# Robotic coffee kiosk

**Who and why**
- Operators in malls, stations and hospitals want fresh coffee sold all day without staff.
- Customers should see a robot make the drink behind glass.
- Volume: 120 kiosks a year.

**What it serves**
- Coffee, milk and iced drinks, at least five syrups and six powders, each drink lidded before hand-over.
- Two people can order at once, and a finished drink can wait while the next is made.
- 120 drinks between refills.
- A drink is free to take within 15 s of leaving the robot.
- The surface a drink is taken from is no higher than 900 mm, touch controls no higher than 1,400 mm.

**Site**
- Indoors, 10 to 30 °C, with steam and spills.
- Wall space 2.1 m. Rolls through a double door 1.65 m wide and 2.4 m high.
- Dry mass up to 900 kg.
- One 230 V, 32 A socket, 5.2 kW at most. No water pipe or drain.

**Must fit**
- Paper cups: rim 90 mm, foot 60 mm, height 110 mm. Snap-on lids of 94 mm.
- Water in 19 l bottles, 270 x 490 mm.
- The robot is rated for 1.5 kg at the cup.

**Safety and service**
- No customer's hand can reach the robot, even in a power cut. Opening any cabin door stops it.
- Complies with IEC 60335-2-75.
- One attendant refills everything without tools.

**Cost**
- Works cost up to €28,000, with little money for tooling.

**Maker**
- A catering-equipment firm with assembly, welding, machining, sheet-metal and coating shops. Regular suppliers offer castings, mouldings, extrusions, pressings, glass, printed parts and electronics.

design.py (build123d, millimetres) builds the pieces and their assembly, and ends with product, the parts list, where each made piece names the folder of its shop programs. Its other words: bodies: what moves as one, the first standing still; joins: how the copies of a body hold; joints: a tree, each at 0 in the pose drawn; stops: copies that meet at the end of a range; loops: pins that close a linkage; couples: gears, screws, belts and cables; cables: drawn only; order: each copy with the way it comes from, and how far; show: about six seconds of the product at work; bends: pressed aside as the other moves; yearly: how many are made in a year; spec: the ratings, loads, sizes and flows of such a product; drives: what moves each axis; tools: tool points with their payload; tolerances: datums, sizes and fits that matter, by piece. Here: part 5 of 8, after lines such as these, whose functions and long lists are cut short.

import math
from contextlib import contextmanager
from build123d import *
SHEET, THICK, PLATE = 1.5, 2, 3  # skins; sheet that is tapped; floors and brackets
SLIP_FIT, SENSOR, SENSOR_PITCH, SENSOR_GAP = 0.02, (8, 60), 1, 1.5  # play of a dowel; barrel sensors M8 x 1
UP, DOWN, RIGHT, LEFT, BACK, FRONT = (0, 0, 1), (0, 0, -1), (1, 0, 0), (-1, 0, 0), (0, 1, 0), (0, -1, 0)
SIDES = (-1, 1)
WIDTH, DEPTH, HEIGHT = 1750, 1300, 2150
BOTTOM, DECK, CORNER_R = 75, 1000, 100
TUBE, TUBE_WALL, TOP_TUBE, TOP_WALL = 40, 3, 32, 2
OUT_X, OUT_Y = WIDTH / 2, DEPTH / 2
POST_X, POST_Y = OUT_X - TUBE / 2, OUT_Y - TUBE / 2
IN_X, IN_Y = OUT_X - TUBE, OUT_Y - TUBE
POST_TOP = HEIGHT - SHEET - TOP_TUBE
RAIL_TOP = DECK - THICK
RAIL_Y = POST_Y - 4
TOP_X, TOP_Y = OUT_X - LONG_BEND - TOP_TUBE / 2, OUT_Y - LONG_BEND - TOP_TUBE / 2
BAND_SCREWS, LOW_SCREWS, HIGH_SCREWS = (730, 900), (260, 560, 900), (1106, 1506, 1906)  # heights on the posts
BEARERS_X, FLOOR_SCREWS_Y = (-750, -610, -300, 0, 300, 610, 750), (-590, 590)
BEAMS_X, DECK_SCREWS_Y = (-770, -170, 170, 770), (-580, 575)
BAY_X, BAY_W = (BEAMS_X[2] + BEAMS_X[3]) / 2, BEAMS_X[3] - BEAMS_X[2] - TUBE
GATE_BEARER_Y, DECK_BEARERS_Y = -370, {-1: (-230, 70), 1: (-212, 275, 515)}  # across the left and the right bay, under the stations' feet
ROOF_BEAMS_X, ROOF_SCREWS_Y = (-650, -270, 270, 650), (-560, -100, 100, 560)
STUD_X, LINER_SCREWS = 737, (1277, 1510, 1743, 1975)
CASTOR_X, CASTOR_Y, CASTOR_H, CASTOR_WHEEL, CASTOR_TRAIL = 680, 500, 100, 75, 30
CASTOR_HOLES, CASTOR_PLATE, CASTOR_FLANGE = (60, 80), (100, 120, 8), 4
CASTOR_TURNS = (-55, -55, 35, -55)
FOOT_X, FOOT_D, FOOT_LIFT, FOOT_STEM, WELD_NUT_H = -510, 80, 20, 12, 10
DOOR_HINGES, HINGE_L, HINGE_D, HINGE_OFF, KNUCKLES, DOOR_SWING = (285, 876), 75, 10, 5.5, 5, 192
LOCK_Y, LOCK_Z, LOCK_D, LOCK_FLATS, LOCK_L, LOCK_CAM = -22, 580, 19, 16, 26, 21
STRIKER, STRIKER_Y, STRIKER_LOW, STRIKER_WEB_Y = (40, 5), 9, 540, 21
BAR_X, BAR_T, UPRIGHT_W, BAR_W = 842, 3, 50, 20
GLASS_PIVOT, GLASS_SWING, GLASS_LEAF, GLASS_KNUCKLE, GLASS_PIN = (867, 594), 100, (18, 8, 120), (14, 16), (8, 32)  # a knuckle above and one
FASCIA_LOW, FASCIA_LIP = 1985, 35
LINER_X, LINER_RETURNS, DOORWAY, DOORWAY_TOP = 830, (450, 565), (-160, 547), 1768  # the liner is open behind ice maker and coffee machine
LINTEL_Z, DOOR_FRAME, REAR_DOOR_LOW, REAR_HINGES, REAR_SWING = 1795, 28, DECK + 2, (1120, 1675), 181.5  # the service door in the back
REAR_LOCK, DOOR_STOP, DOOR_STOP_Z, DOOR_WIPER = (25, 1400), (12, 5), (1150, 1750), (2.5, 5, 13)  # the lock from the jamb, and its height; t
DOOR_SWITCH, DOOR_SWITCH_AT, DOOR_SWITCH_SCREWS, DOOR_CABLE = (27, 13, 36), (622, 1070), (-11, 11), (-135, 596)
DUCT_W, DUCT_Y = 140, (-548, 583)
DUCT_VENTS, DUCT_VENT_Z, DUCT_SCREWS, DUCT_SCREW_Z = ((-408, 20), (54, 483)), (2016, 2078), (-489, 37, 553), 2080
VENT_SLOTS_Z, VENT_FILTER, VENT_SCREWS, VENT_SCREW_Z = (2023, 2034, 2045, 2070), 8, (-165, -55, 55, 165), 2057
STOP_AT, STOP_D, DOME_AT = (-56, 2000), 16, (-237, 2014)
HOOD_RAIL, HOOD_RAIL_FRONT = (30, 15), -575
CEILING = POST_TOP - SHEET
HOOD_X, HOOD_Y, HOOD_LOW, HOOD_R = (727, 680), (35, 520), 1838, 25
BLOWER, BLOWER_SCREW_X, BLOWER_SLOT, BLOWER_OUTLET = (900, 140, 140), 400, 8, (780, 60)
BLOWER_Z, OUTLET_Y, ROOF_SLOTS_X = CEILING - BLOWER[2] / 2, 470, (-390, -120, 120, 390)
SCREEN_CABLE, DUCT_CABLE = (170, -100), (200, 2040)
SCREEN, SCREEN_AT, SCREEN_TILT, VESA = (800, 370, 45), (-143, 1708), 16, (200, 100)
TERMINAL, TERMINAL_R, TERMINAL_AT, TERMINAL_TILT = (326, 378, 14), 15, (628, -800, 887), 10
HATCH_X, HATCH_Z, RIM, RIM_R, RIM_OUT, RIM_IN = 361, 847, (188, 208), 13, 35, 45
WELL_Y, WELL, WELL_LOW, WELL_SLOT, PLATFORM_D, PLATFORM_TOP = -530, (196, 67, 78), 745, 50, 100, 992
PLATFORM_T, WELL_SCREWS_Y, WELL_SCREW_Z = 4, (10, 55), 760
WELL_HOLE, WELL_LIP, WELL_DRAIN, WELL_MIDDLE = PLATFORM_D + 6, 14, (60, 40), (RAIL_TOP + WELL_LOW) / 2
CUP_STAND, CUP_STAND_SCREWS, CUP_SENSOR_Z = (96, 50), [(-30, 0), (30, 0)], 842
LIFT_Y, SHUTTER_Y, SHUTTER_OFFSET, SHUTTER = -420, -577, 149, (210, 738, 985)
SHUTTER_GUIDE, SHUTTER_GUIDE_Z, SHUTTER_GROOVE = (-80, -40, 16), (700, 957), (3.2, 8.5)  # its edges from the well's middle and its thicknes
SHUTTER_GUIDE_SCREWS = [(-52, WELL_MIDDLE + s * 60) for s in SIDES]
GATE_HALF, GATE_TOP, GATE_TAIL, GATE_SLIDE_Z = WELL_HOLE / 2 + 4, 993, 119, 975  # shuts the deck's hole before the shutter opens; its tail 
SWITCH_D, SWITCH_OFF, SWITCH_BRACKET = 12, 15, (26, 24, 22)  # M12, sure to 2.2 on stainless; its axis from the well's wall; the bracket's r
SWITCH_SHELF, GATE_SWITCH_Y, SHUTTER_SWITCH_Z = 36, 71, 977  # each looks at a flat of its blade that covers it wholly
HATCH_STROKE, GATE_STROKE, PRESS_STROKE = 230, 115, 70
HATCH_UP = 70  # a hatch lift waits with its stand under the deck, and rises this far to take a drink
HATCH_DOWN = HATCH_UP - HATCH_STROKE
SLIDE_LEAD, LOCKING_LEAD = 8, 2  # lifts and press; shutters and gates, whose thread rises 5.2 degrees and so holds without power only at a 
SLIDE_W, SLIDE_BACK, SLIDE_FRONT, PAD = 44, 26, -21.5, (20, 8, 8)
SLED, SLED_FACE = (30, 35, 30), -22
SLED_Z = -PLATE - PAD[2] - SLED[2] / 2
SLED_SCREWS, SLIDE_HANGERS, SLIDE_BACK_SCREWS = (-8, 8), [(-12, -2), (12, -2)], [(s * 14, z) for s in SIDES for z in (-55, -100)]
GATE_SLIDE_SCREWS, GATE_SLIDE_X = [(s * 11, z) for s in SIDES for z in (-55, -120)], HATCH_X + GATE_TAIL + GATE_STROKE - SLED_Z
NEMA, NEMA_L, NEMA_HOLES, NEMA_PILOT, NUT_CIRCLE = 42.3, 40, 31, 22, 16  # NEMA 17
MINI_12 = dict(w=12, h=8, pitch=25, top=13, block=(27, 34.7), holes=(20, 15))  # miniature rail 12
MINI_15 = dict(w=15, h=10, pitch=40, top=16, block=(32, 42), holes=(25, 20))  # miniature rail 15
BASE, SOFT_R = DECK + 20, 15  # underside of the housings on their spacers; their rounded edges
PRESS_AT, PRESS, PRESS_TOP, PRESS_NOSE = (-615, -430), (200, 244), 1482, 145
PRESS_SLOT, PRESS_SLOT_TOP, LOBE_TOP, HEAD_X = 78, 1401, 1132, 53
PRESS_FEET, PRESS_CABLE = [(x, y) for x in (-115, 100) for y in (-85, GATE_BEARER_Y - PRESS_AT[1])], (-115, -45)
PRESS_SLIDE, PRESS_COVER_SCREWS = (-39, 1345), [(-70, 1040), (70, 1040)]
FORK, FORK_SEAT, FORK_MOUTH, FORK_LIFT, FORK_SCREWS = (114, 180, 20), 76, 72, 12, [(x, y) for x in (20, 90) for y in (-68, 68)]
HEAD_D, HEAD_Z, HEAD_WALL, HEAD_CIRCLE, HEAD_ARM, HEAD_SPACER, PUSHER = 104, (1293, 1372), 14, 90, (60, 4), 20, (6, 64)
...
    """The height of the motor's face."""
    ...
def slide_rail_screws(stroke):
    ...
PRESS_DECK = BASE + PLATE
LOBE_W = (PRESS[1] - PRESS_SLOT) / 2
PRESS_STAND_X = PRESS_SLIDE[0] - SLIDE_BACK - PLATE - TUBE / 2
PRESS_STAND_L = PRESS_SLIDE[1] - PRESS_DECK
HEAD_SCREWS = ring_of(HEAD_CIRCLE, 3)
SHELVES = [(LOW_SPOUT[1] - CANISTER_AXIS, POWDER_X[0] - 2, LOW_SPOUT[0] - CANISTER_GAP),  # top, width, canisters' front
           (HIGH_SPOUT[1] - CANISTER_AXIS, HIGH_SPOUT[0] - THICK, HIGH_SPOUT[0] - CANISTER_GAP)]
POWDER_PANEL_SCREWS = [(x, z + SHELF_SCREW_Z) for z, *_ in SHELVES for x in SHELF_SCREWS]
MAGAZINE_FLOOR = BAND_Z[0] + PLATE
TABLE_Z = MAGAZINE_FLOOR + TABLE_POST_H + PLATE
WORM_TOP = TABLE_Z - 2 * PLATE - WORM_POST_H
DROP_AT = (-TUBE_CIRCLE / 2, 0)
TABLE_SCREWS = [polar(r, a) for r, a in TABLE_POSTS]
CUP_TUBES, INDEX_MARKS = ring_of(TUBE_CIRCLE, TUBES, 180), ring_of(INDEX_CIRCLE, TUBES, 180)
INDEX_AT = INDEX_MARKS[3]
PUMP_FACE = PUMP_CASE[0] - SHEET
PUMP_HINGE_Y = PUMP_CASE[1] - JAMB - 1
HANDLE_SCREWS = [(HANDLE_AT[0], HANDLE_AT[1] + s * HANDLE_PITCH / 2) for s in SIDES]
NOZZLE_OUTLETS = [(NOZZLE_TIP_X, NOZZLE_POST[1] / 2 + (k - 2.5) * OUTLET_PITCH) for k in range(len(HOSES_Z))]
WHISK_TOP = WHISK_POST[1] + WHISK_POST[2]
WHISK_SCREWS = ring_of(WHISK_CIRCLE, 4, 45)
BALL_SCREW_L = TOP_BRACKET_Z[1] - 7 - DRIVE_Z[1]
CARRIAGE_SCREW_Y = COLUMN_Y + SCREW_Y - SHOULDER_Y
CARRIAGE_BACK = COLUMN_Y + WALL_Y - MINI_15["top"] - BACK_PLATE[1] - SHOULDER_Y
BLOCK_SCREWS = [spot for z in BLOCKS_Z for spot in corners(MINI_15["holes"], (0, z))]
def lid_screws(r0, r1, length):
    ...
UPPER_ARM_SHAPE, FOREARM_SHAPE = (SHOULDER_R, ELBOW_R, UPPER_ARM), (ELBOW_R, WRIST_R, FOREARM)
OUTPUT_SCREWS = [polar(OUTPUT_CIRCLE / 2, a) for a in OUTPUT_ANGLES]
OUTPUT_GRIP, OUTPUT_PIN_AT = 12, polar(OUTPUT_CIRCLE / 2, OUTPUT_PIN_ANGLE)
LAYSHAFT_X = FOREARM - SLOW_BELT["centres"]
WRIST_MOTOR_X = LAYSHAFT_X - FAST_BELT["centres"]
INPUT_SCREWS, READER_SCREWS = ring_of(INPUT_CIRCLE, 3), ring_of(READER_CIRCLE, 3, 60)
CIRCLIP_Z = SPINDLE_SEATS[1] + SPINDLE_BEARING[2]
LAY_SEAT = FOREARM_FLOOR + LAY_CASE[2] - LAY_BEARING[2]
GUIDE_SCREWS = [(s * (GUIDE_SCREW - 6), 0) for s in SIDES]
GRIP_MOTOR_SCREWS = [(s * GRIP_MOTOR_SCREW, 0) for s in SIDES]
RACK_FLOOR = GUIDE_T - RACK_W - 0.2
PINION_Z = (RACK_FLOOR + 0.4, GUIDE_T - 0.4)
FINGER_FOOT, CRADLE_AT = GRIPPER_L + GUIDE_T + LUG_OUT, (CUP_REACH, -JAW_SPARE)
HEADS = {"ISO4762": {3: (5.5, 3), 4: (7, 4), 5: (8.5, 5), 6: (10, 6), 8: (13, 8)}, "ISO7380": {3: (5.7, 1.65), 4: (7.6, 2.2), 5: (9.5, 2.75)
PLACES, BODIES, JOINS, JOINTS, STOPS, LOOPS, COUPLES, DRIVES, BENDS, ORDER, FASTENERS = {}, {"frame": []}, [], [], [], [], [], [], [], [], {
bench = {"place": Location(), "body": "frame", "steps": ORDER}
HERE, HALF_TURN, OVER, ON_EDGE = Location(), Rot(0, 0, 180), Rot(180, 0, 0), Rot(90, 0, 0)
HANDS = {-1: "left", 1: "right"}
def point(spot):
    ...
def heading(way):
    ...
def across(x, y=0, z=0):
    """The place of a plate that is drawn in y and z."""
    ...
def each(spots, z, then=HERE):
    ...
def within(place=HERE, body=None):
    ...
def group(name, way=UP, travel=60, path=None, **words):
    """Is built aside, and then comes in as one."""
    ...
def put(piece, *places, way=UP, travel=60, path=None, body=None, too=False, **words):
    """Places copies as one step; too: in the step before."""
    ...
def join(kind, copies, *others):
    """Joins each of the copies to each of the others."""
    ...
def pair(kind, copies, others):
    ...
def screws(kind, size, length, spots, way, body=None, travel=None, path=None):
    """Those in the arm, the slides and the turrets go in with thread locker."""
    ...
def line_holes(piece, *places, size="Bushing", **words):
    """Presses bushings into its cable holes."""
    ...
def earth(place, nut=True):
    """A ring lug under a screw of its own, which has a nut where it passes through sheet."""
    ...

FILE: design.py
def joint(name, kind, at, axis, on=None, **words):
    JOINTS.append({"name": name, "type": kind, "on": on or bench["body"], "moves": name, "at": point(at), "axis": heading(axis), **words})


def stop(name, at, a, b):
    STOPS.append({"joint": name, "at": at, "between": [a[0], b[0]]})


def couple(follows, drive, a, b, **words):
    COUPLES.append({"follows": follows, "drive": drive, "between": [a[0], b[0]], **words})


def drive(name, fixed, moving, rated, peak, speed, **words):
    DRIVES.append({"joint": name, "by": [fixed[0], moving[0]], "rated": rated, "peak": peak, "speed": speed, **words})


def placed(name, piece):
    return [place * piece for place in PLACES[name]]


FROM_FRONT, FROM_REAR = dict(way=FRONT, travel=DEPTH + 200), dict(way=BACK, travel=DEPTH + 200)
OVER_THE_DECK = dict(path=[(0, 0, 30), (0, -DEPTH - 200, 0)])
THROUGH_DOOR = {s: dict(path=[(0, 0, RACK_LIP + 5), (s * DEPTH, 0, 0)]) for s in SIDES}
UNDER_THE_DECK = dict(path=[(0, 0, -290), (0, DEPTH, 0)])
EARTHS = [BOX_PLACE * facing((PANEL_EARTH[0], THICK, PANEL_EARTH[1]), BACK),  # panel, frame and deck
          facing((BEAMS_X[1], BEAM_EARTH, RAIL_TOP - TUBE), DOWN), facing((*DECK_EARTH, RAIL_TOP), DOWN)]


def fit_frame():
    along_y, low, high, top = Rot(0, 0, 90), BOTTOM + TUBE / 2, RAIL_TOP - TUBE / 2, POST_TOP + TOP_TUBE / 2
    sills = put("Sill rail", *each([(0, s * POST_Y) for s in SIDES], low))
    bearers = join("weld", put("Floor bearer", *each([(x, 0) for x in BEARERS_X], low, along_y)), sills)
    for s, outer in zip(SIDES, (bearers[:2], bearers[-2:])):
        join("weld", put("Castor plate", *each([(s * CASTOR_X, j * CASTOR_Y) for j in SIDES], CASTOR_H)), outer)
    join("weld", put("Weld nut", Pos(FOOT_X, -POST_Y, BOTTOM), way=DOWN), sills[:1])
    posts = {}
    for s in SIDES:
        for k, j in enumerate(SIDES):
            post = put("Hinge post" if s == j else "Post", Pos(s * POST_X, j * POST_Y, 0) * Rot(0, 0, 90 - 90 * s), way=(s, 0, 0))
            posts[s, j] = join("weld", post, [sills[k]])
    rails = [join("weld", put("Deck rail", Pos(0, j * RAIL_Y, high), way=(0, j, 0)), posts[-1, j], posts[1, j]) for j in SIDES]
    beams = join("weld", put("Deck beam", *each([(x, 0) for x in BEAMS_X], high, along_y)), *rails)
    join("weld", put("Arm plate", Pos(0, ARM_BASE_Y, RAIL_TOP - ARM_PLATE[2])), beams[1:3])
    for s, bay in zip(SIDES, (beams[:2], beams[2:])):
        for name, rows in (("Gate bearer", [GATE_BEARER_Y]), ("Deck bearer", DECK_BEARERS_Y[s])):
            join("weld", put(name, *each([(s * BAY_X, y) for y in rows], high, Rot(0, 0, 90 - 90 * s))), bay)
    join("weld", put("Terminal mount", *each([(s * TERMINAL_AT[0], SHEET - OUT_Y) for s in SIDES], 0), way=DOWN), rails[0])
    studs = join("weld", put("Wall stud", *[Plane((s * STUD_X, IN_Y + TOP_TUBE / 2, (RAIL_TOP + POST_TOP) / 2), UP, FRONT).location for s in SIDES]), rails[1])
    sides, tops = {}, []
    for s in SIDES:
        with within(Rot(0, 0, 90 - 90 * s)):
            rail = join("weld", put("Side rail" if s > 0 else "Switch rail", Pos(POST_X, 0, high) * along_y, way=RIGHT), posts[s, -1], posts[s, 1])
            striker = join("weld", put("Striker", Pos(OUT_X - LOCK_L, STRIKER_Y, STRIKER_LOW), way=RIGHT), rail)
            join("weld", put("Striker web", Pos(0, STRIKER_WEB_Y, 0) * ON_EDGE, way=BACK), striker, rail, [beams[-1 if s > 0 else 0]])
            uprights = join("weld", put("Glazing upright", *each([(BAR_X, j * (IN_Y - UPRIGHT_W / 2)) for j in SIDES], RAIL_TOP), way=RIGHT), rail)
            tops += join("weld", put("Top side rail", Pos(TOP_X, 0, top) * along_y), posts[s, -1], posts[s, 1], uprights)
            bars = put("Glazing bar", *[Plane((BAR_X, UPRIGHT_W - IN_Y, z), RIGHT, BACK).location for z in (RAIL_TOP + BAR_W / 2, POST_TOP - BAR_W / 2)], way=RIGHT)
            sides[s] = striker, join("weld", bars, uprights)
    ties = join("weld", put("Top rail", *each([(0, j * TOP_Y) for j in SIDES], top)), tops)
    join("weld", studs, ties[1:])
    join("weld", put("Roof beam", *each([(x, 0) for x in ROOF_BEAMS_X], top, along_y)), ties)
    join("weld", put("Skirt", Pos(0, PLATE + THICK - OUT_Y, 0) * ON_EDGE, way=FRONT), sills[:1], posts[-1, -1], posts[1, -1])
    return posts, sides


def fit_castors():
    spots = corners((2 * CASTOR_X, 2 * CASTOR_Y))
    for k, (spot, turn) in enumerate(zip(spots, CASTOR_TURNS), 1):
        put("Castor flange", Pos(*spot, 0), way=DOWN)
        with within(Pos(*spot, 0) * Rot(0, 0, turn)):
            put("Castor fork", body=f"castor {k}", too=True)
            put("Castor wheel", Pos(CASTOR_TRAIL, 0, CASTOR_WHEEL / 2) * ON_EDGE, body=f"wheel {k}", too=True)
            joint(f"castor {k}", "hinge", (0, 0, CASTOR_H), UP)
            joint(f"wheel {k}", "hinge", (CASTOR_TRAIL, 0, CASTOR_WHEEL / 2), BACK, on=f"castor {k}")
    for s in SIDES:
        holes = [(x + j * CASTOR_HOLES[0] / 2, y + s * CASTOR_HOLES[1] / 2) for x, y in spots for j in SIDES]
        screws("cap", 8, 12, at_z(holes, CASTOR_H - CASTOR_FLANGE), DOWN, path=[(0, 0, -13), (0, 55 * s, 0), (0, 0, -50)])
    put("Floor lock", Pos(FOOT_X, -POST_Y, FOOT_LIFT), way=DOWN)
    put("Floor lock pad", Pos(FOOT_X, -POST_Y, FOOT_LIFT), too=True)


def fit_slide(name, stroke, locking=False, up=0, **words):
    """A stepper slide, which moves the body of that name; up is the part of its stroke that lies above the sled."""
    size, foot, rotor = {HATCH_STROKE: "Long", GATE_STROKE: "Gate", PRESS_STROKE: "Short"}[stroke], slide_foot(stroke), name + " screw"
    channel = put(f"{size} channel")
    put(f"{size} rail", Pos(0, SLIDE_BACK, 0), way=FRONT)
    put("Slide block", Pos(0, SLIDE_BACK, SLED_Z - up), body=name, too=True)
    screws("cap", 3, 6, [(0, SLIDE_BACK - MINI_12["h"] + 4.5, z) for z in slide_rail_screws(stroke)], FRONT)
    with within(Pos(0, 0, SLED_Z - up), name):
        with group(name + " sled", FRONT):
            sled = put("Sled")
            nut = put("Fine lead nut" if locking else "Lead nut", Pos(0, 0, SLED[2] / 2))
            screws("cap", 3, 10, [(0, s * NUT_CIRCLE / 2, SLED[2] / 2 + 3.5) for s in SIDES], UP)
        screws("cap", 3, 12, [(x, SLED_FACE + SLED[1] - 9, z) for x, z in corners(MINI_12["holes"])], FRONT)
    motor = put("Fine stepper" if locking else "Stepper", Pos(0, 0, foot), way=DOWN, travel=-foot)
    screw = put("Shutter lead screw" if locking and stroke == HATCH_STROKE else f"{size} lead screw", Pos(0, 0, foot), body=rotor, too=True)
    screws("cap", 3, 6, at_z(corners((NEMA_HOLES, NEMA_HOLES)), foot + PLATE), UP)
    pads = join("glue", put("Stop pad", *[Pos(0, SLIDE_FRONT + PAD[1] / 2, z) for z in (-PLATE - PAD[2], foot + PLATE)], way=FRONT), channel)
    joint(name, "slide", (0, 0, SLED_Z - up), UP, range=[up - stroke, up], **words)
    joint(rotor, "hinge", (0, 0, foot), UP)
    couple(rotor, name, screw, nut, ratio=-360 / (LOCKING_LEAD if locking else SLIDE_LEAD), unit=True)
    stop(name, up, sled, pads)
    stop(name, up - stroke, sled, pads[1:])
    drive(name, motor, screw, 60, 90, 35 if locking else 100)  # the driver's current sets the force


def switch_places(s):
    """The faces of the switches that see a hatch's shutter and gate shut."""
    x, outward = WELL[0] / 2 + SWITCH_OFF, (s, 0, 0)
    return [Plane((s * (HATCH_X - x), SHUTTER_PLANE + THICK / 2 + SENSOR_GAP, SHUTTER_SWITCH_Z), (-s, 0, 0), BACK).location,
            Plane((s * (HATCH_X + x), WELL_Y + GATE_SWITCH_Y, GATE_TOP - THICK - SENSOR_GAP), outward, DOWN).location]


def fit_rear_wall():
    with group("rear wall", BACK, 100):
        panel = put("Upper rear panel", Pos(0, OUT_Y, 0) * HALF_TURN)
        jambs = join("weld", put("Door jamb", *[Pos(x, 0, JAMB_MIDDLE) * Rot(0, 90 - 90 * s, 0) for s, x in zip(SIDES, DOORWAY)], way=FRONT), panel)
        join("weld", put("Door lintel", Pos(0, 0, LINTEL_Z) * Rot(0, -90, 0), way=FRONT), panel, jambs)
        join("weld", put("Door stop", Pos(DOORWAY[0] + DOOR_STOP[0] / 2, OUT_Y - LOCK_L, DOOR_STOP_Z[0]) * Rot(0, 0, 90), way=FRONT), jambs[:1])
        put("Door switch", Pos(DOORWAY[0], *DOOR_SWITCH_AT), way=FRONT)
        screws("button", 4, 25, [(DOORWAY[0] + DOOR_SWITCH[0] - 5, DOOR_SWITCH_AT[0], DOOR_SWITCH_AT[1] + z) for z in DOOR_SWITCH_SCREWS], RIGHT, travel=60)
    side_screws(POST_Y, HIGH_SCREWS)
    put("Rear liner", Pos(0, IN_Y, 0), **FROM_FRONT)
    screws("button", 4, 6, [(x, IN_Y - SHEET, z) for x, z in LINER_FIXINGS], FRONT)


def fit_deck():
    with group("deck", path=[(0, 0, RAIL_TOP - WELL_LOW + 10), (0, -DEPTH - 200, 0)]):
        deck = put("Deck", Pos(0, 0, RAIL_TOP))
        for s in SIDES:
            for name, side, place in zip(("Well wall", "Gate wall"), (-s, s), switch_places(s)):
                wall = join("weld", put(name, Pos(s * HATCH_X, WELL_Y, WELL_MIDDLE) * Rot(0, 90 - 90 * side, 0), way=DOWN), deck)
                with within(place):
                    join("weld", put("Switch bracket", way=RIGHT), wall)
                    put("Switch nut", Pos(0, 0, SWITCH_SHELF), way=RIGHT)
                    put("Hatch switch", travel=70)
                    put("Switch nut", Pos(0, 0, SWITCH_SHELF + THICK) * OVER)
    fit_rear_wall()
    screws("button", 5, 8, at_z(DECK_SCREWS, DECK), UP)
    join("glue", put("Deck seal", Pos(0, IN_Y - SHEET, DECK), **OVER_THE_DECK), deck)
    line_holes(deck, *each(DECK_CABLES, DECK), **OVER_THE_DECK)
    line_holes(deck, *each(DECK_LEADS, DECK), size="Small bushing", **OVER_THE_DECK)
    earth(EARTHS[1], nut=False)
    earth(EARTHS[2])


def fit_hatch_slides():
    for s, lift, shutter in zip(SIDES, LIFTS, SHUTTER_SLIDES):
        name = HANDS[s] + " shutter"
        with group(name, **UNDER_THE_DECK):
            with within(Pos(*shutter, RAIL_TOP)):
                fit_slide(name, HATCH_STROKE, locking=True)
            blade = put("Shutter", Pos(s * HATCH_X, SHUTTER_PLANE, 0) * Rot(0, 0, 90 + 90 * s) * ON_EDGE, way=FRONT, body=name)
            join("glue", put("Shutter edge", Pos(s * HATCH_X, SHUTTER_PLANE, SHUTTER[2]), body=name), blade)
            screws("button", 4, 8, [(shutter[0] + x, shutter[1] + SLED_FACE - THICK, RAIL_TOP + SLED_Z) for x in SLED_SCREWS], FRONT, name)
        name = HANDS[s] + " lift"
        with group(name, **UNDER_THE_DECK):
            with within(Pos(*lift, RAIL_TOP)):
                fit_slide(name, HATCH_STROKE, up=HATCH_UP)
            platform = Pos(s * HATCH_X, WELL_Y, PLATFORM_TOP - HATCH_UP)
            put("Platform", platform, way=FRONT, body=name)
            screws("button", 4, 10, [(lift[0] + x, lift[1] + SLED_FACE - PLATFORM_T, RAIL_TOP + SLED_Z - HATCH_UP) for x in SLED_SCREWS], FRONT, name)
            with within(platform, name):
                put("Cup stand")
                screws("button", 4, 16, at_z(CUP_STAND_SCREWS, -PLATFORM_T), DOWN)
        screws("button", 5, 6, at_z(moved(SLIDE_HANGERS, lift) + moved(SLIDE_HANGERS, shutter), DECK), UP)
        with within(Pos(s * HATCH_X, WELL_Y, WELL_FLOOR)):
            with group(HANDS[s] + " well floor", path=[(0, 0, -150), (0, DEPTH, 0)]):
                put("Well floor")
                put("Buffer")
                put("Drain nipple", Pos(*WELL_DRAIN, 0))
            for j in SIDES:
                screws("button", 4, 6, [(j * (WELL[0] / 2 + THICK), y, WELL_SCREW_Z - WELL_FLOOR) for y in WELL_SCREWS_Y], (j, 0, 0))
        with within(Pos(s * HATCH_X, WELL_Y, 0)):
            wall, outward, inward = WELL[0] / 2, (s, 0, 0), (-s, 0, 0)
            put(HANDS[s].title() + " guide", Plane((s * wall, 0, 0), UP, inward).location, way=outward)
            screws("button", 4, 20, [(s * (wall + SHUTTER_GUIDE[2]), y, z) for y, z in SHUTTER_GUIDE_SCREWS], outward)
            put("Cup sensor", facing((-s * (wall - 10), 0, CUP_SENSOR_Z), inward), way=inward, travel=20)
            put("Sensor nut", facing((-s * wall, 0, CUP_SENSOR_Z), outward), way=inward)


def fit_gates():
    for s in SIDES:
        name = HANDS[s] + " gate"
        with within(Plane((s * GATE_SLIDE_X, GATE_SLIDE_Y, GATE_SLIDE_Z), (0, 0, -s), (s, 0, 0)).location):
            with group(name, (s, 0, 0), 350):
                fit_slide(name, GATE_STROKE, locking=True, after={HANDS[s] + " lift": HATCH_DOWN})
            screws("button", 4, 6, [(x, SLIDE_BACK, z) for x, z in GATE_SLIDE_SCREWS], FRONT, path=[(0, -70, 0), (200 * s, 0, 0)])
        x = s * (GATE_SLIDE_X + SLED_Z)
        put(name.capitalize(), Pos(x, WELL_Y, 0), path=[(60 * s, 0, 0), (0, 0, -200), (0, -300, 0)], body=name)
        screws("button", 4, 8, [(x, GATE_SLIDE_Y + SLED_FACE - THICK, GATE_SLIDE_Z + z) for z in SLED_SCREWS], FRONT, name, path=[(0, -30, 0), (0, 0, -200)])


def fit_syrup_lines():
    for k in (5, 3, 1, 4, 2, 0):  # the hindmost first
        join("clamp", put("Syrup tube " + "ABCDEF"[k], way=FRONT, travel=100), [f"Tube fitting-{k + 1}"])
    with within(Pos(*NOZZLE_POST_AT, DECK)):
        put("Nozzle", Pos(0, 0, NOZZLE_POST[2]), way=DOWN, travel=30)
        screws("set", 4, 6, [(x - LINE_D / 2 - 6, y, NOZZLE_POST[2] + NOZZLE[2] / 2) for x, y in NOZZLE_OUTLETS], LEFT, travel=20)
        put("Nozzle post", way=FRONT)
        screws("button", 4, 6, at_z(NOZZLE_FEET, THICK), UP)
        screws("button", 4, 16, at_z(NOZZLE_FEET, NOZZLE_POST[2] + NOZZLE[2]), UP)


def fit_whisk():
    with within(Pos(*WHISK_AT, DECK)):
        with group("whisk", **OVER_THE_DECK):
            put("Whisk post")
            motor = put("Whisk motor", Pos(0, 0, WHISK_TOP), way=FRONT)
            whisk = put("Whisk", Pos(0, 0, WHISK_TOP), body="whisk", too=True)
            screws("button", 3, 8, at_z(WHISK_SCREWS, WHISK_POST[1]), DOWN)
            fitting = put("Tube fitting", Pos(0, WATER_Y, WHISK_POST[1]) * OVER, way=DOWN)
            join("clamp", put("Water spout", Pos(0, WATER_Y, WHISK_POST[1] - FITTING[1] + FITTING[2]), way=DOWN, travel=20), fitting)
        screws("button", 4, 8, at_z(WHISK_FEET, WHISK_POST[2]), UP)
        joint("whisk", "hinge", (0, 0, WHISK_TOP), UP)
        drive("whisk", motor, whisk, 0.04, 0.08, 18000)

def fit_appliances():
    feet = lambda spots, at: screws("button", 4, 6, at_z(moved(spots, at), DECK + SHEET), UP)
    from_below = lambda spots, at: screws("button", 6, 12, at_z(moved(spots, at), RAIL_TOP), DOWN, travel=80)
    put("Heater", Pos(*HEATER_AT, DECK), **OVER_THE_DECK)
    from_below(HEATER_SCREWS, HEATER_AT)
    with within(Pos(*HEATER_AT, DECK)), group("tower", travel=1200):
        tower = put("Tower")
        join("weld", put("Tower side", across(TOWER[0] / 2 - SHEET), way=RIGHT), tower)
        join("glue", put("Door catch", Pos(SHEET - TOWER[0] / 2, TOWER[1] / 2 - SHEET, TOWER_CATCH_Z) * HALF_TURN, way=LEFT), tower)
    feet(TOWER_SCREWS, TOWER_AT)
    put("Tower cover", Pos(*TOWER_COVER_AT, DECK), way=LEFT, travel=100)
    feet(TOWER_COVER_SCREWS, TOWER_COVER_AT)
    maker = put("Ice maker", Pos(*ICE_MAKER_AT, DECK), **OVER_THE_DECK)
    join("glue", put("Ice collar", Pos(*ICE_MAKER_AT, DECK + ICE_MAKER[2])), maker)
    from_below(APPLIANCE_SCREWS, ICE_MAKER_AT)
    with within(Pos(*ICE_AT, DECK)), group("ice case", travel=1200):
        case = put("Ice case")
        join("weld", put("Ice front", Pos(0, SHEET, 0) * ON_EDGE, way=FRONT), case)
    feet(ICE_CASE_SCREWS, ICE_AT)
    put("Coffee machine", Pos(*COFFEE_AT, DECK), **OVER_THE_DECK)
    screws("button", 6, 16, at_z(moved(APPLIANCE_SCREWS, COFFEE_AT), RAIL_TOP - TUBE_WALL), DOWN, travel=100)
    fit_syrup_lines()
    fit_whisk()
    put("Drip tray", *each(DRIP_TRAYS[:2], DECK), *each(DRIP_TRAYS[2:], DECK, Rot(0, 0, 90)))
    put("Drain nut", *each(DRIP_TRAYS, RAIL_TOP), way=DOWN, travel=80)


@contextmanager
def station(name, at):
    """Stands on its spacers, and is screwed from below through the deck and its bearers."""
    with within(Pos(*at, 0)), group(name, **OVER_THE_DECK):
        yield
    screws("cap", 6, 35, [(x, y, RAIL_TOP - TUBE_WALL) for x, y in STATION_FEET[name] if y >= GATE_BEARER_Y], DOWN, travel=100)
    if ahead := [(x, y, RAIL_TOP) for x, y in STATION_FEET[name] if y < GATE_BEARER_Y]:  # over a gate's way
        screws("button", 6, 30, ahead, DOWN, travel=80)


def fit_floor(name, feet, place=Pos(0, 0, BASE)):
    floor = put(name, place)
    join("weld", put("Floor nut", *each(feet, BASE + PLATE, OVER)), floor)
    join("weld", put("Station spacer", *each(feet, DECK), way=DOWN), floor)
    return floor


def fit_hinges(name, kind, places, fixed, leaf):
    for place in places:
        join("weld", put(kind + " pin half", place, way=RIGHT), fixed)
        join("weld", put(kind + " eye half", place, body=name, too=True), leaf)


def last(piece):
    return [f"{piece}-{len(PLACES[piece])}"]


def fit_pump_cabinet():
    with station("pumps", PUMPS_AT):
        floor = fit_floor("Pump floor", PUMP_FEET)
        bulkhead = join("weld", put("Bulkhead", across(BULKHEAD_X)), floor)
        case = join("weld", put("Pump case", travel=450), floor, bulkhead)
        join("weld", put("Pump case end", across(0), way=LEFT), case, floor)
        jamb = join("weld", put("Jamb", across(PUMP_CASE[0] - THICK), way=RIGHT), case)
        line_holes(floor, *each([PUMP_CABLE, PUMP_HOSES], BASE, OVER), way=DOWN)
        put("Pump", *[across(BULKHEAD_X + THICK, y, z) for y, z in PUMPS], way=RIGHT, travel=180)
        screws("button", 3, 6, [(BULKHEAD_X + THICK + 3, y + s * PUMP_SCREW, z) for y, z in PUMPS for s in SIDES], RIGHT)
        join("glue", put("Door catch", Pos(PUMP_FACE, SHEET, HANDLE_AT[1]), way=RIGHT), case)
        put("Manifold", Pos(MANIFOLD_X, -MANIFOLD[1] / 2, (HOSES_Z[0] + HOSES_Z[-1]) / 2), way=FRONT)
        screws("cap", 3, 12, [(MANIFOLD_X, -MANIFOLD[1], z) for z in MANIFOLD_SCREWS], FRONT)
        put("Tube fitting", *[facing((MANIFOLD_X, -MANIFOLD[1], z), FRONT) for z in HOSES_Z], way=FRONT)
        with group("pump door", RIGHT):
            leaf, pivot = put("Pump door", across(PUMP_FACE), body="pump door"), (PUMP_CASE[0] + HINGE_OFF, PUMP_HINGE_Y)
            fit_hinges("pump door", "Small hinge", [Pos(*pivot, z) for z in PUMP_HINGES], jamb, leaf)
            with within(body="pump door"):
                join("glue", put("Pump window", across(PUMP_FACE - PLATE), way=LEFT), leaf)
                put("Handle", across(PUMP_CASE[0], *HANDLE_AT), way=RIGHT)
                screws("button", 4, 10, [(PUMP_FACE, y, z) for y, z in HANDLE_SCREWS], LEFT)
        joint("pump door", "hinge", (*pivot, PUMP_HINGES[0]), UP, range=[0, PUMP_SWING], after={**unbolted(1), "right glass door": GLASS_SWING}, holds_by="hand")  # its magnet keeps it shut


SCREEN_PLACE = Pos(0, *SCREEN_AT) * Rot(90 + SCREEN_TILT, 0, 0)


def fit_ceiling():
    with group("ceiling", **FROM_FRONT):
        ceiling = put("Ceiling", Pos(0, 0, CEILING))
        ducts = []
        for s in SIDES:
            with group(HANDS[s] + " duct", DOWN):
                duct = join("weld", put(HANDS[s].title() + " duct", Pos(s * LINER_X, 0, 0)), ceiling)
                join("weld", put("Duct nut", *each([(s * x, s * y) for x, y in DUCT_NUTS], FASCIA_LOW + SHEET, OVER), travel=150), duct)
            for j, y in zip(SIDES, (DUCT_Y[0], DUCT_Y[1] - SHEET)):
                join("weld", put("Duct end", facing((s * (LINER_X - DUCT_W / 2), y, CEILING), BACK), way=(0, j, 0)), duct, ceiling)
            ducts += duct
        hood = join("weld", put("Hood", way=DOWN), ducts)
        join("weld", put("Hood back", Pos(0, HOOD_Y[1], 0) * ON_EDGE, way=BACK, travel=150), hood, ceiling)
        front = join("weld", put("Hood front", Pos(0, HOOD_Y[0] + SHEET, 0) * ON_EDGE, way=FRONT, travel=700), hood, ceiling)
        join("weld", put("Screen bracket", SCREEN_PLACE, way=DOWN), ceiling)
        line_holes(ducts[:1], Pos(*RISER_AT, FASCIA_LOW) * OVER, way=DOWN)
        put("Blower", Pos(0, HOOD_Y[1] - SHEET, BLOWER_Z), path=[(0, 0, -70), (0, HOOD_Y[0] - HOOD_Y[1] - 5, 0), (0, 0, -350)])
        screws("button", 6, 12, [(s * BLOWER_SCREW_X, HOOD_Y[1], BLOWER_Z) for s in SIDES], BACK)
        join("magnet", put("Filter mesh", Pos(0, HOOD_Y[0], 0) * ON_EDGE, path=[(0, -20, 0), (0, 0, -350)]), front)
        for s, duct in zip(SIDES, ducts):
            line_holes([duct], facing((s * (LINER_X - DUCT_W + SHEET), *DUCT_CABLE), (s, 0, 0)), path=[(50 * s, 0, 0), (0, 0, 130)])
            line_holes([duct], Pos(s * GUARD_CABLE[0], s * GUARD_CABLE[1], FASCIA_LOW) * OVER, size="Small bushing", way=DOWN)
            join("weld", put("Hood rail", Pos(s * (HOOD_X[0] + 1 + HOOD_RAIL[0] / 2), 0, FASCIA_LOW - HOOD_RAIL[1] / 2), way=DOWN), [duct])
            with group(HANDS[s] + " vent", path=[(-30 * s, 0, 0), (0, 0, 130)]):
                put("Vent grille", across(s * (LINER_X - SHEET - THICK / 2) - THICK / 2))
                put("Vent filter", *[across(s * (LINER_X - SHEET - THICK - VENT_FILTER / 2) - VENT_FILTER / 2, y) for y in VENTS_Y], way=(-s, 0, 0))
                screws("button", 3, 8, [(s * (LINER_X - SHEET), y, z) for y, z in FILTER_SCREWS], (s, 0, 0))
            screws("button", 4, 6, [(s * LINER_X, y, DUCT_SCREW_Z) for y in DUCT_SCREWS], (s, 0, 0))
    screws("button", 4, 6, at_z(CEILING_SCREWS, CEILING), DOWN, travel=300)
    line_holes(ceiling, *each(CEILING_CABLES, POST_TOP))
    put("Stop button", facing((LINER_X, *STOP_AT), RIGHT), way=RIGHT)
    put("Stop button nut", facing((LINER_X - SHEET, *STOP_AT), RIGHT), path=[(-45, 0, 0), (0, 0, 200)])
    put("Dome camera", facing((DUCT_W - LINER_X, *DOME_AT), LEFT), way=RIGHT)


GUARD_PLACES = [Pos(GUARD_X, 0, DECK + GUARD_RISER), Pos(GUARD_X, 0, FASCIA_LOW) * OVER]


def unbolted(s):
    return {f"{HANDS[s]} {level} bolt": BOLT_STROKE for level in ("lower", "upper")}


RELEASE_PLACE = facing((RELEASE_AT[0], STRIKER_WEB_Y - PLATE, RELEASE_AT[1]), FRONT)


def fit_guard_locks():
    for s in SIDES:
        with within(Rot(0, 0, 90 - 90 * s)):
            put("Lock riser", Pos(GUARD_X, 0, DECK), path=[(0, 0, 30), (100, 0, 0)])
            for place, length, name in zip(GUARD_PLACES, (25, 10), unbolted(s)):
                with within(place):
                    lock = put("Guard lock", way=RIGHT, travel=100)
                    bolt = put("Guard bolt", body=name, too=True)
                    screws("button", 4, length, at_z(GUARD_SCREWS, PLATE), UP, travel=50)
                    joint(name, "slide", (*BOLT_AT, GUARD[2] / 2), BACK, range=[0, BOLT_STROKE])
                for end in (0, BOLT_STROKE):
                    stop(name, end, bolt, lock)
                drive(name, lock, bolt, 60, 100, 12)
            with within(RELEASE_PLACE):
                put("Release pull")
                screws("button", 4, 6, [(0, y, PLATE) for y in RELEASE_SCREWS], UP)


def fit_screen():
    with within(SCREEN_PLACE):
        put("Screen case", travel=200)
        put("Screen panel", too=True)
        screws("button", 4, 10, at_z(corners(VESA, (0, SCREEN[1] / 2)), -SCREEN[2] - PLATE), DOWN)


def fit_powder_dispenser():
    with station("powder", POWDER_AT):
        floor = fit_floor("Powder floor", POWDER_FEET)
        steps = join("weld", put("Powder steps", way=RIGHT), floor)
        hood = join("weld", put("Powder hood", way=BACK, travel=400), floor, steps)
        back = join("weld", put("Powder back", Pos(0, POWDER_L, 0) * ON_EDGE, way=BACK), hood, steps, floor)
        shelves = [join("weld", put(name, Pos(0, 0, top), way=FRONT, travel=400), hood, back) for name, (top, _, _) in zip(("Lower shelf", "Upper shelf"), SHELVES)]
        for (x, z, _, _), foot in zip((LOW_SPOUT, HIGH_SPOUT), (steps, shelves[1])):
            with group(f"spout wall at {z}", FRONT, 400):
                wall = join("weld", put("Spout wall", across(x - THICK, 0, z)), foot, back)
                join("weld", put("Spout collar", *[Pos(x, y, z) for y in SPOUTS_Y], way=RIGHT), wall)
        join("weld", put("Floor nut", *[facing((SHEET, y, z), LEFT) for y, z in REFILL_SCREWS], path=[(30, 0, 0), (0, 0, -40), (-100, 0, 0)]), hood)
        join("weld", put("Powder border", Pos(0, SHEET, 0) * ON_EDGE, way=FRONT), hood)
        line_holes(floor, Pos(*POWDER_CABLE, BASE) * OVER, way=DOWN)
        for shelf, (top, _, _) in zip(shelves, SHELVES):
            line_holes(shelf, Pos(*SHELF_CABLE, top), path=[(0, 0, 30), (-100, 0, 0)])
        for size, length, (x, z, _, _), shelf in zip(("Small", "Large"), ("Short", "Long"), (LOW_SPOUT, HIGH_SPOUT), shelves):
            put(length + " spout", *[Pos(x, y, z) for y in SPOUTS_Y], way=RIGHT)
            put("Thumb screw", *[Pos(x + SPOUT_COLLAR[1] / 2, y, z + SPOUT_D / 2 + THUMB_SCREW_L) for y in SPOUTS_Y], path=[(0, 0, 15), (-400, 0, 0)])
            for k, y in enumerate(SPOUTS_Y, 1):
                with within(Pos(x - CANISTER_GAP, y, z)), group(f"{size.lower()} canister {k}", path=[(-CANISTER_DRAW, 0, 0), (0, 0, PEG[1] + 3), (-400, 0, 0)]):
                    join("rests", put(size + " canister"), shelf)
                    put("Plug ring", facing((PLUG_RING_X, 0, 0), RIGHT), way=RIGHT, travel=20)
        put("Powder panel", Pos(0, SHEET, 0) * ON_EDGE, way=FRONT)
        screws("button", 4, 6, [(x, 0, z) for x, z in POWDER_PANEL_SCREWS], FRONT)
        with group("refill cover", LEFT):
            cover = put("Refill cover", across(-SHEET))
            join("weld", put("Canister keeper", *[Pos(0, 0, spout[1] + KEEPER_RISE) for spout in (LOW_SPOUT, HIGH_SPOUT)], way=RIGHT), cover)
        put("Thumb screw", *[facing((-SHEET, y, z), LEFT) for y, z in REFILL_SCREWS], way=LEFT)
    join("rests", put("Spill tray", Pos(POWDER_AT[0] + SPILL_TRAY_X, POWDER_AT[1] + sum(SPOUTS_Y) / len(SPOUTS_Y), DECK), **OVER_THE_DECK), last("Deck"))


def fit_press():
    name = "press"
    with station(name, PRESS_AT):
        floor = fit_floor("Press floor", PRESS_FEET, HERE)
        join("weld", put("Press stand", Plane((PRESS_STAND_X, 0, PRESS_DECK + PRESS_STAND_L / 2), UP, RIGHT).location), floor)
        for s in SIDES:
            y = s * (PRESS_SLOT + LOBE_W) / 2
            lobe = join("weld", put("Lobe", Pos(0, y, 0)), floor)
            join("weld", put("Lobe top", Pos(0, y, LOBE_TOP - PLATE)), lobe)
        line_holes(floor, Pos(*PRESS_CABLE, BASE + PLATE), path=[(0, 0, 20), (0, -200, 0)])
        put("Cup rest", Pos(HEAD_X, 0, PRESS_DECK), travel=150)
        screws("cap", 5, 16, [(HEAD_X, 0, BASE)], DOWN)
        with within(Pos(PRESS_SLIDE[0], 0, PRESS_SLIDE[1]) * Rot(0, 0, 90)):
            with group("press slide", FRONT, 200):
                fit_slide(name, PRESS_STROKE)
            screws("button", 4, 6, [(x, SLIDE_BACK, z) for x, z in SLIDE_BACK_SCREWS], FRONT)
        with within(Pos(HEAD_X, 0, HEAD_Z[0]), name):
            put("Head arm", way=RIGHT, travel=100)
            screws("button", 4, 10, [(PRESS_SLIDE[0] - SLED_FACE + HEAD_ARM[1] - HEAD_X, y, PRESS_SLIDE[1] + SLED_Z - HEAD_Z[0]) for y in SLED_SCREWS], RIGHT)
            put("Press head")
            low = -HEAD_ARM[1] - HEAD_SPACER
            put("Head spacer", *each(HEAD_SCREWS, low), way=DOWN, travel=30)
            pusher = put("Pusher", Pos(0, 0, low - PUSHER[0]), way=DOWN, travel=30)
            screws("cap", 5, 40, at_z(HEAD_SCREWS, low - PUSHER[0]), DOWN)
            join("glue", put("Pusher pad", *[Pos(0, 0, low - PUSHER[0]) * Rot(0, 0, turn - PUSHER_PAD[3] / 2) for turn in (60, 180, 300)], way=DOWN, travel=30), pusher)
        put("Fork spacer", *each(FORK_SCREWS, LOBE_TOP), travel=30)
        put("Cup fork", Pos(0, 0, LOBE_TOP + FORK_LIFT), way=RIGHT, travel=150)
        screws("cap", 5, 40, at_z(FORK_SCREWS, LOBE_TOP + FORK_LIFT + FORK[2] - 6), UP)
        with group("press cover", travel=480):
            cover = put("Press cover")
            join("weld", put("Press front", across(-SHEET), way=RIGHT), cover)
            join("weld", put("Press back", across(-PRESS[0]), way=LEFT), cover)
        screws("button", 4, 6, [(-PRESS[0], y, z) for y, z in PRESS_COVER_SCREWS], LEFT)


def fit_spindle(name):
    """A spindle in its case, which turns the body of that name."""
    case = put("Spindle case")

    def bearing(z, way):
        join("press", put("Spindle bearing outer", Pos(0, 0, z), way=way, travel=30), case)
        return put("Spindle bearing inner", Pos(0, 0, z), body=name, too=True)

    first = bearing(SPINDLE_SEATS[0], DOWN)
    spindle = join("press", put("Spindle", way=DOWN, body=name), first)  # a tube through the empty seat backs the inner ring
    join("press", bearing(SPINDLE_SEATS[1], UP), spindle)  # pushed on both rings, with case and spindle on a stepped anvil
    join("snap", put("Circlip", Pos(0, 0, CIRCLIP_Z + 0.05), travel=25, body=name), spindle)
    join("glue", put("Centring sleeve", Pos(0, 0, TOOL_Z), way=DOWN, body=name), spindle)
    join("glue", put("Tool pin", Pos(TOOL_CIRCLE / 2, 0, TOOL_Z + TOOL_FLANGE[1] - TOOL_PIN[1]), way=DOWN, body=name), spindle)
    return spindle


def fit_turret(name):
    table, disc, posts = TABLE_Z, TABLE_Z - TOOL_Z, ring_of(SPINDLE_CIRCLE, 4, 45)
    ring_name, tube, lowest, stack, rest = (("Drop ring", "Cup tube", "Last cups", "Cup stack", CUP_RING[1] - CUP[2] + 3) if name == "cup turret" else
                                            ("Lid ring", "Lid tube", "Last lids", "Lid stack", LID_RING[1]))
    dispenser = put(ring_name, Pos(*DROP_AT, MAGAZINE_FLOOR), travel=150)
    screws("button", 4, 25, at_z(moved(DROP_SCREWS, DROP_AT), MAGAZINE_FLOOR + DROP_SEAT), UP, travel=150)
    put("Table post", *each(TABLE_SCREWS, MAGAZINE_FLOOR), travel=150)
    with group(name + " table", travel=150):
        with within(Pos(0, 0, table) * Rot(0, 180, 0)):
            fit_spindle(name)
        put("Stack table", Pos(0, 0, table), way=DOWN)
        put("Worm post", *each(posts, table - PLATE, OVER), way=DOWN)
        with within(Pos(0, 0, WORM_TOP)):
            with group(name + " drive", DOWN):
                motor = put("Turret motor")
                shaft = put("Turret motor shaft", body=name, too=True)
                put("Worm plate")
                screws("button", 4, 8, at_z(corners(WORM_HOLES), PLATE), UP)
            screws("button", 4, 10, at_z(posts, 0), DOWN, travel=50)
        screws("set", 4, 6, [(9.5, 0, table - SPINDLE_PIN_Z)], RIGHT, name, travel=40)
        put("Index sensor", Pos(*INDEX_AT, disc - HEADS["ISO7380"][3][1] - INDEX_GAP) * OVER, way=DOWN)
        put("Sensor nut", Pos(*INDEX_AT, table - PLATE), way=DOWN)
    screws("button", 5, 8, at_z(TABLE_SCREWS, table), UP)
    with within(body=name):
        with group(name + " tubes"):
            plate = put("Turret disc", Pos(0, 0, disc))
            screws("button", 3, 6, at_z(INDEX_MARKS, disc), DOWN)
            tubes = join("glue", put(tube, *each(CUP_TUBES, TUBE_Z[0])), plate)
            collars = pair("glue", put("Tube collar", *each(CUP_TUBES, TUBE_Z[1])), tubes)
            join("glue", put("Turret cap", Pos(0, 0, TUBE_Z[1])), collars)
        put("Tie rod", Pos(0, 0, TUBE_Z[1] + CAP_T), travel=500)
    join("rests", put(lowest, Pos(*DROP_AT, MAGAZINE_FLOOR + rest), travel=650), dispenser)
    joint(name, "hinge", (0, 0, table), UP)
    for k, spot in enumerate(CUP_TUBES[1:], 1):
        put(stack, Pos(*spot, table), travel=500, body=f"{name} stack {k}")
        joint(f"{name} stack {k}", "hinge", (*spot, table), UP, on=name, lifts_off=True)
    drive(name, motor, shaft, 3, 6, 30)


def fit_magazine():
    with station("magazine", MAGAZINE_AT):
        floor = fit_floor("Pedestal floor", PEDESTAL_FEET)
        pedestal = join("weld", put("Pedestal"), floor)
        corner = join("weld", put("Pedestal corner"), floor)
        top = join("weld", put("Magazine floor", Pos(0, 0, BAND_Z[0])), pedestal, corner)
        join("weld", put("Magazine band", travel=150), top)
        line_holes(top, *each([DROP_CABLE, PEDESTAL_CABLE, CONDUIT_AT], MAGAZINE_FLOOR), travel=150)
        line_holes(floor, Pos(*PEDESTAL_CABLE, BASE) * OVER, way=DOWN)
        line_holes(pedestal, facing((PEDESTAL[0], *SENSOR_CABLE), LEFT), size="Small bushing", way=LEFT)
        join("glue", put("Conduit clip", Pos(*CONDUIT_AT, CLIP_Z), way=FRONT), corner)
        join("glue", put("Lead holder", facing((PEDESTAL[0], *LEAD_HOLDER_AT), LEFT), way=LEFT), pedestal)
        for name, y in zip(("cup turret", "lid turret"), TURRETS_Y):
            with within(Pos(0, y, 0)):
                fit_turret(name)


def fit_board(name, holes):
    """On four stand-offs from z = 0."""
    put("Board standoff", *each(corners(holes), 0))
    put(name, Pos(0, 0, BOARD_LIFT))
    screws("button", 3, 6, at_z(corners(holes), BOARD_LIFT + BOARD_T), UP)


def fit_joint_module(name, turn):
    """A strain wave unit with its frameless motor in a link's floor; turn is the next link's angle."""
    rotor_body = name + " rotor"
    put("Reducer housing", way=DOWN)
    output = put("Reducer output", Rot(0, 0, turn), body=name, too=True)
    with within(body=rotor_body):
        wave = put("Reducer input", too=True)
        hub = put("Rotor hub")
        screws("cap", 3, 20, at_z(INPUT_SCREWS, HUB_TOP), UP)
        rotor = join("glue", put("Rotor"), hub)
        join("glue", put("Encoder ring"), hub)
    with group(name + " motor"):
        housing = put("Motor housing")
        stator = join("glue", put("Stator", way=DOWN), housing)
    screws("cap", 3, 16, at_z(ring_of(GEAR_CIRCLE, 8), -GEAR_FLANGE[1]), DOWN)
    put("Encoder reader")
    screws("button", 3, 6, at_z(READER_SCREWS, CAN_TOP + BOARD_T), UP)
    joint(rotor_body, "hinge", (0, 0, INPUT_Z), UP)
    couple(rotor_body, name, wave, output, ratio=-GEAR_RATIO, unit=True)
    drive(name, stator, rotor, 5.4, 18, 180)


def fit_gripper():
    put("Gripper body", way=DOWN)
    screws("button", 5, 12, at_z(ring_of(TOOL_CIRCLE, 4, 45), -GRIPPER_TOP), DOWN)
    jaws, opening = ("left jaw", "right jaw"), math.degrees(JAW_STROKE / PINION_R)
    with within(across(GRIPPER_L, 0, -GRIPPER_H / 2)):
        with group("jaw drive", travel=80):
            put("Jaw guide")
            motor = put("Grip motor", way=DOWN)
            shaft = put("Grip motor shaft", body="grip", too=True)
            screws("flush", 3, 10, at_z(GRIP_MOTOR_SCREWS, RACK_FLOOR), UP)
            pinion = join("glue", put("Pinion", body="grip"), shaft)
            racks = [put("Rack", Rot(0, 0, turn), body=jaw) for jaw, turn in zip(jaws, (0, 180))]
        guide = put("Guide plate", Pos(0, 0, GUIDE_T))
        screws("button", 4, 25, at_z(GUIDE_SCREWS, GUIDE_T + THICK), UP)
        joint("grip", "hinge", (0, 0, PINION_Z[0]), DOWN, range=[0, round(opening, 1)])
        drive("grip", motor, shaft, 0.3, 0.6, 400)
        for jaw, rack, s in zip(jaws, racks, (1, -1)):
            joint(jaw, "slide", (0, s * FINGER_SCREW_Z, GUIDE_T / 2), (s, 0, 0), range=[0, JAW_STROKE])
            couple(jaw, "grip", rack, pinion, ratio=math.radians(PINION_R))
            stop(jaw, 0, rack, guide)
            stop(jaw, JAW_STROKE, rack, guide)
    for jaw, turn in zip(jaws, (0, 180)):
        with within(Pos(0, 0, -GRIPPER_H / 2) * Rot(turn, 0, 0), jaw):
            with group(jaw + " finger", RIGHT):
                finger = put("Finger")
                join("glue", put("Finger pad", way=FRONT), finger)
            screws("cap", 3, 12, [(FINGER_FOOT + 7, y, FINGER_SCREW_Z) for y in FINGER_SCREWS], RIGHT)
    with within(Pos(0, 0, LID - GRIPPER_H) * OVER):
        cover = put("Gripper lid")
        line_holes(cover, Pos(GRIPPER_CABLE[0], -GRIPPER_CABLE[1], LID), size="Small bushing", travel=20)
        screws("flush", 3, 8, at_z(GRIPPER_LID_SCREWS, LID), UP)

def fit_link_lid(name, shape, h):
    put(name, Pos(0, 0, h - LID))
    screws("flush", 3, 8, at_z(lid_screws(*shape), h), UP)


def fit_link(name, h):
    """A link with the dowel that clocks it, and the liner that stands in the joint above."""
    tub = put(name)
    with within(Pos(0, 0, h + LINK_GAP)):
        join("press", put("Output pin", Pos(*OUTPUT_PIN_AT, OUTPUT_Z - 5)), tub)
        foot = put("Liner flange")
        join("glue", put("Cable liner"), foot)


def fit_forearm():
    fit_link("Forearm", FOREARM_H)
    with within(Pos(FOREARM, 0, 0)):
        with group("wrist spindle", DOWN):
            fit_spindle("wrist")
        screws("button", 4, 10, at_z(ring_of(SPINDLE_CIRCLE, 4, 45), FOREARM_FLOOR), UP)
        driven = put("Wrist pulley", body="wrist")
        screws("set", 4, 10, [(-15, 0, SPINDLE_PIN_Z)], LEFT, "wrist", path=[(-30, 0, 0), (0, 0, 40)])
        joint("wrist", "hinge", (0, 0, 0), UP, range=[-WRIST_RANGE, WRIST_RANGE])
    with within(Pos(LAYSHAFT_X, 0, 0)):
        with group("layshaft"):
            case = put("Layshaft case", Pos(0, 0, FOREARM_FLOOR))
            join("press", put("Lay bearing outer", Pos(0, 0, LAY_SEAT)), case)
            inner = put("Lay bearing inner", Pos(0, 0, LAY_SEAT), body="layshaft", too=True)
            layshaft = join("press", put("Layshaft", body="layshaft"), inner)
            small = join("glue", put("Small lay pulley", body="layshaft"), layshaft)
        screws("button", 4, 12, at_z(LAY_SCREWS, 0), DOWN)
        belt = put("Wrist belt", Pos(SLOW_BELT["centres"], 0, 0) * HALF_TURN, in_place="wound")
        large = join("glue", put("Large lay pulley", body="layshaft"), layshaft)
        joint("layshaft", "hinge", (0, 0, LAY_SEAT), UP)
        couple("layshaft", "wrist", small, driven, belt=belt[0])
    with within(Pos(WRIST_MOTOR_X, 0, 0)):
        top = FOREARM_FLOOR + MOTOR_POST_H
        put("Motor standoff", *each(corners(MOTOR_POSTS), FOREARM_FLOOR))
        with group("wrist drive"):
            put("Motor plate", Pos(0, 0, top))
            motor = put("Wrist motor", Pos(0, 0, top), way=DOWN)
            shaft = put("Wrist motor shaft", Pos(0, 0, top), body="wrist motor", too=True)
            screws("button", 3, 6, at_z(ring_of(WRIST_MOTOR_CIRCLE, 3), top + THICK), UP)
            driving = join("glue", put("Motor pulley", body="wrist motor"), shaft)
        screws("button", 3, 6, at_z(corners(MOTOR_POSTS), top + THICK), UP)
        joint("wrist motor", "hinge", (0, 0, top), UP)
    belt = put("Belt", Pos(LAYSHAFT_X, 0, 0) * HALF_TURN, in_place="wound")
    couple("wrist motor", "layshaft", driving, large, belt=belt[0])
    drive("wrist", motor, shaft, 1.5, 4.5, 360)  # the motor's 0.1 and 0.3 N m through 16.7 : 1, less a tenth
    put("Tool socket", way=DOWN)
    fit_link_lid("Forearm lid", FOREARM_SHAPE, FOREARM_H)


def hang_link(h):
    screws("cap", 3, 16, at_z(OUTPUT_SCREWS, h + LINK_GAP + OUTPUT_Z - OUTPUT_GRIP), DOWN, travel=60)


CARRIAGE_PLACE = Pos(0, SHOULDER_Y, CARRIAGE_Z)
UPPER_ARM_PLACE = CARRIAGE_PLACE * Pos(0, 0, -LINK_H - LINK_GAP) * Rot(0, 0, SHOULDER_POSE - 90)
FOREARM_PLACE = UPPER_ARM_PLACE * Pos(UPPER_ARM, 0, -FOREARM_H - LINK_GAP) * Rot(0, 0, ELBOW_POSE)
GRIPPER_PLACE = FOREARM_PLACE * Pos(FOREARM, 0, TOOL_Z)


def fit_lift_drive():
    low, top = DRIVE_Z
    housing = put("Drive block")
    with within(Pos(0, SCREW_Y, 0)):
        with group("screw and bearings"):  # the nut is tightened in the open; a sleeve on the outer rings then presses them home
            screw = put("Ball screw", Pos(0, 0, top), body="lift screw")
            join("press", put("Thrust bearing outer", Pos(0, 0, top - 16), way=DOWN), housing)
            join("press", put("Thrust bearing inner", Pos(0, 0, top - 16), body="lift screw", too=True), screw)
            put("Lock nut", Pos(0, 0, top - 16), way=DOWN, body="lift screw")
        put("Retainer", Pos(0, 0, top), travel=BALL_SCREW_L + 20)
        screws("button", 3, 8, at_z(corners(RETAINER_SCREWS), top + PLATE), UP)
    return screw, put("Lift buffer", Pos(0, BUFFER_Y, top))


def fit_top_bracket(screw):
    """Goes on before coupling and motor, while an anvil in the drive block's bore backs the screw's lower end."""
    low, top = TOP_BRACKET_Z
    with group("top bracket", travel=100):
        bracket = put("Top bracket")
        buffer = put("Lift buffer", Pos(0, BUFFER_Y, low) * OVER, way=DOWN)
        join("press", put("Top bearing outer", Pos(0, SCREW_Y, top - 7)), bracket)
        join("press", put("Top bearing inner", Pos(0, SCREW_Y, top - 7), body="lift screw", too=True), screw)
    join("snap", put("Small circlip", Pos(0, SCREW_Y, top + 0.05), travel=80, body="lift screw"), screw)
    return buffer


def fit_lift_motor():
    low, top = DRIVE_Z
    with within(Pos(0, SCREW_Y, 0)):
        put("Coupling", Pos(0, 0, COUPLING_Z), way=DOWN, body="lift screw")
        motor = put("Lift motor", Pos(0, 0, low), way=DOWN)
        shaft = put("Lift motor shaft", Pos(0, 0, low), body="lift screw", too=True)
        screws("set", 4, 6, [(10, 0, COUPLING_Z + z) for z in COUPLING_SCREWS], RIGHT, "lift screw", travel=40)
        screws("button", 4, 12, at_z(ring_of(SERVO_CIRCLE, 4, 45), low - 6), DOWN)
        joint("lift screw", "hinge", (0, 0, top), UP)
    drive("lift", motor, shaft, 180, 400, 250, brake=True)


def fit_chain_end(y, z, turn):
    with within(Pos(LOOP_X, y, z) * Rot(0, 0, turn)):
        put("Chain end")
        screws("button", 3, 8, [(CHAIN_LUG, 0, 3)], UP)


def fit_carriage():
    with within(Pos(0, CARRIAGE_BACK, 0)):
        put("Back plate")
        put("Lift block", *[Pos(0, BACK_PLATE[1] + MINI_15["top"], z) for z in BLOCKS_Z], way=BACK)
        screws("cap", 3, 8, [(x, 3.5, z) for x, z in BLOCK_SCREWS], FRONT)
    carriage = put("Carriage", way=FRONT)
    screws("cap", 5, 16, [(x, CARRIAGE_BACK + BACK_PLATE[1], z) for x, z in BACK_PLATE_SCREWS], BACK)
    nut = put("Ball nut", Pos(0, CARRIAGE_SCREW_Y, 0), way=DOWN)
    screws("cap", 4, 18, at_z(ring_of(BALL_NUT_CIRCLE, 4, 45, (0, CARRIAGE_SCREW_Y)), -BALL_NUT_FLANGE[2]), DOWN)
    fit_joint_module("shoulder", SHOULDER_POSE - 90)
    put("Carriage lid", Pos(0, 0, LINK_H - LID))
    screws("flush", 3, 8, at_z(CARRIAGE_LID_SCREWS, LINK_H), UP)
    fit_chain_end(COLUMN_Y + LOOP_Y[1] - SHOULDER_Y, LINK_H - LID, 180)
    joint("shoulder", "hinge", (0, 0, 0), UP, range=[-SHOULDER_RANGE - SHOULDER_POSE, SHOULDER_RANGE - SHOULDER_POSE])
    return carriage, nut
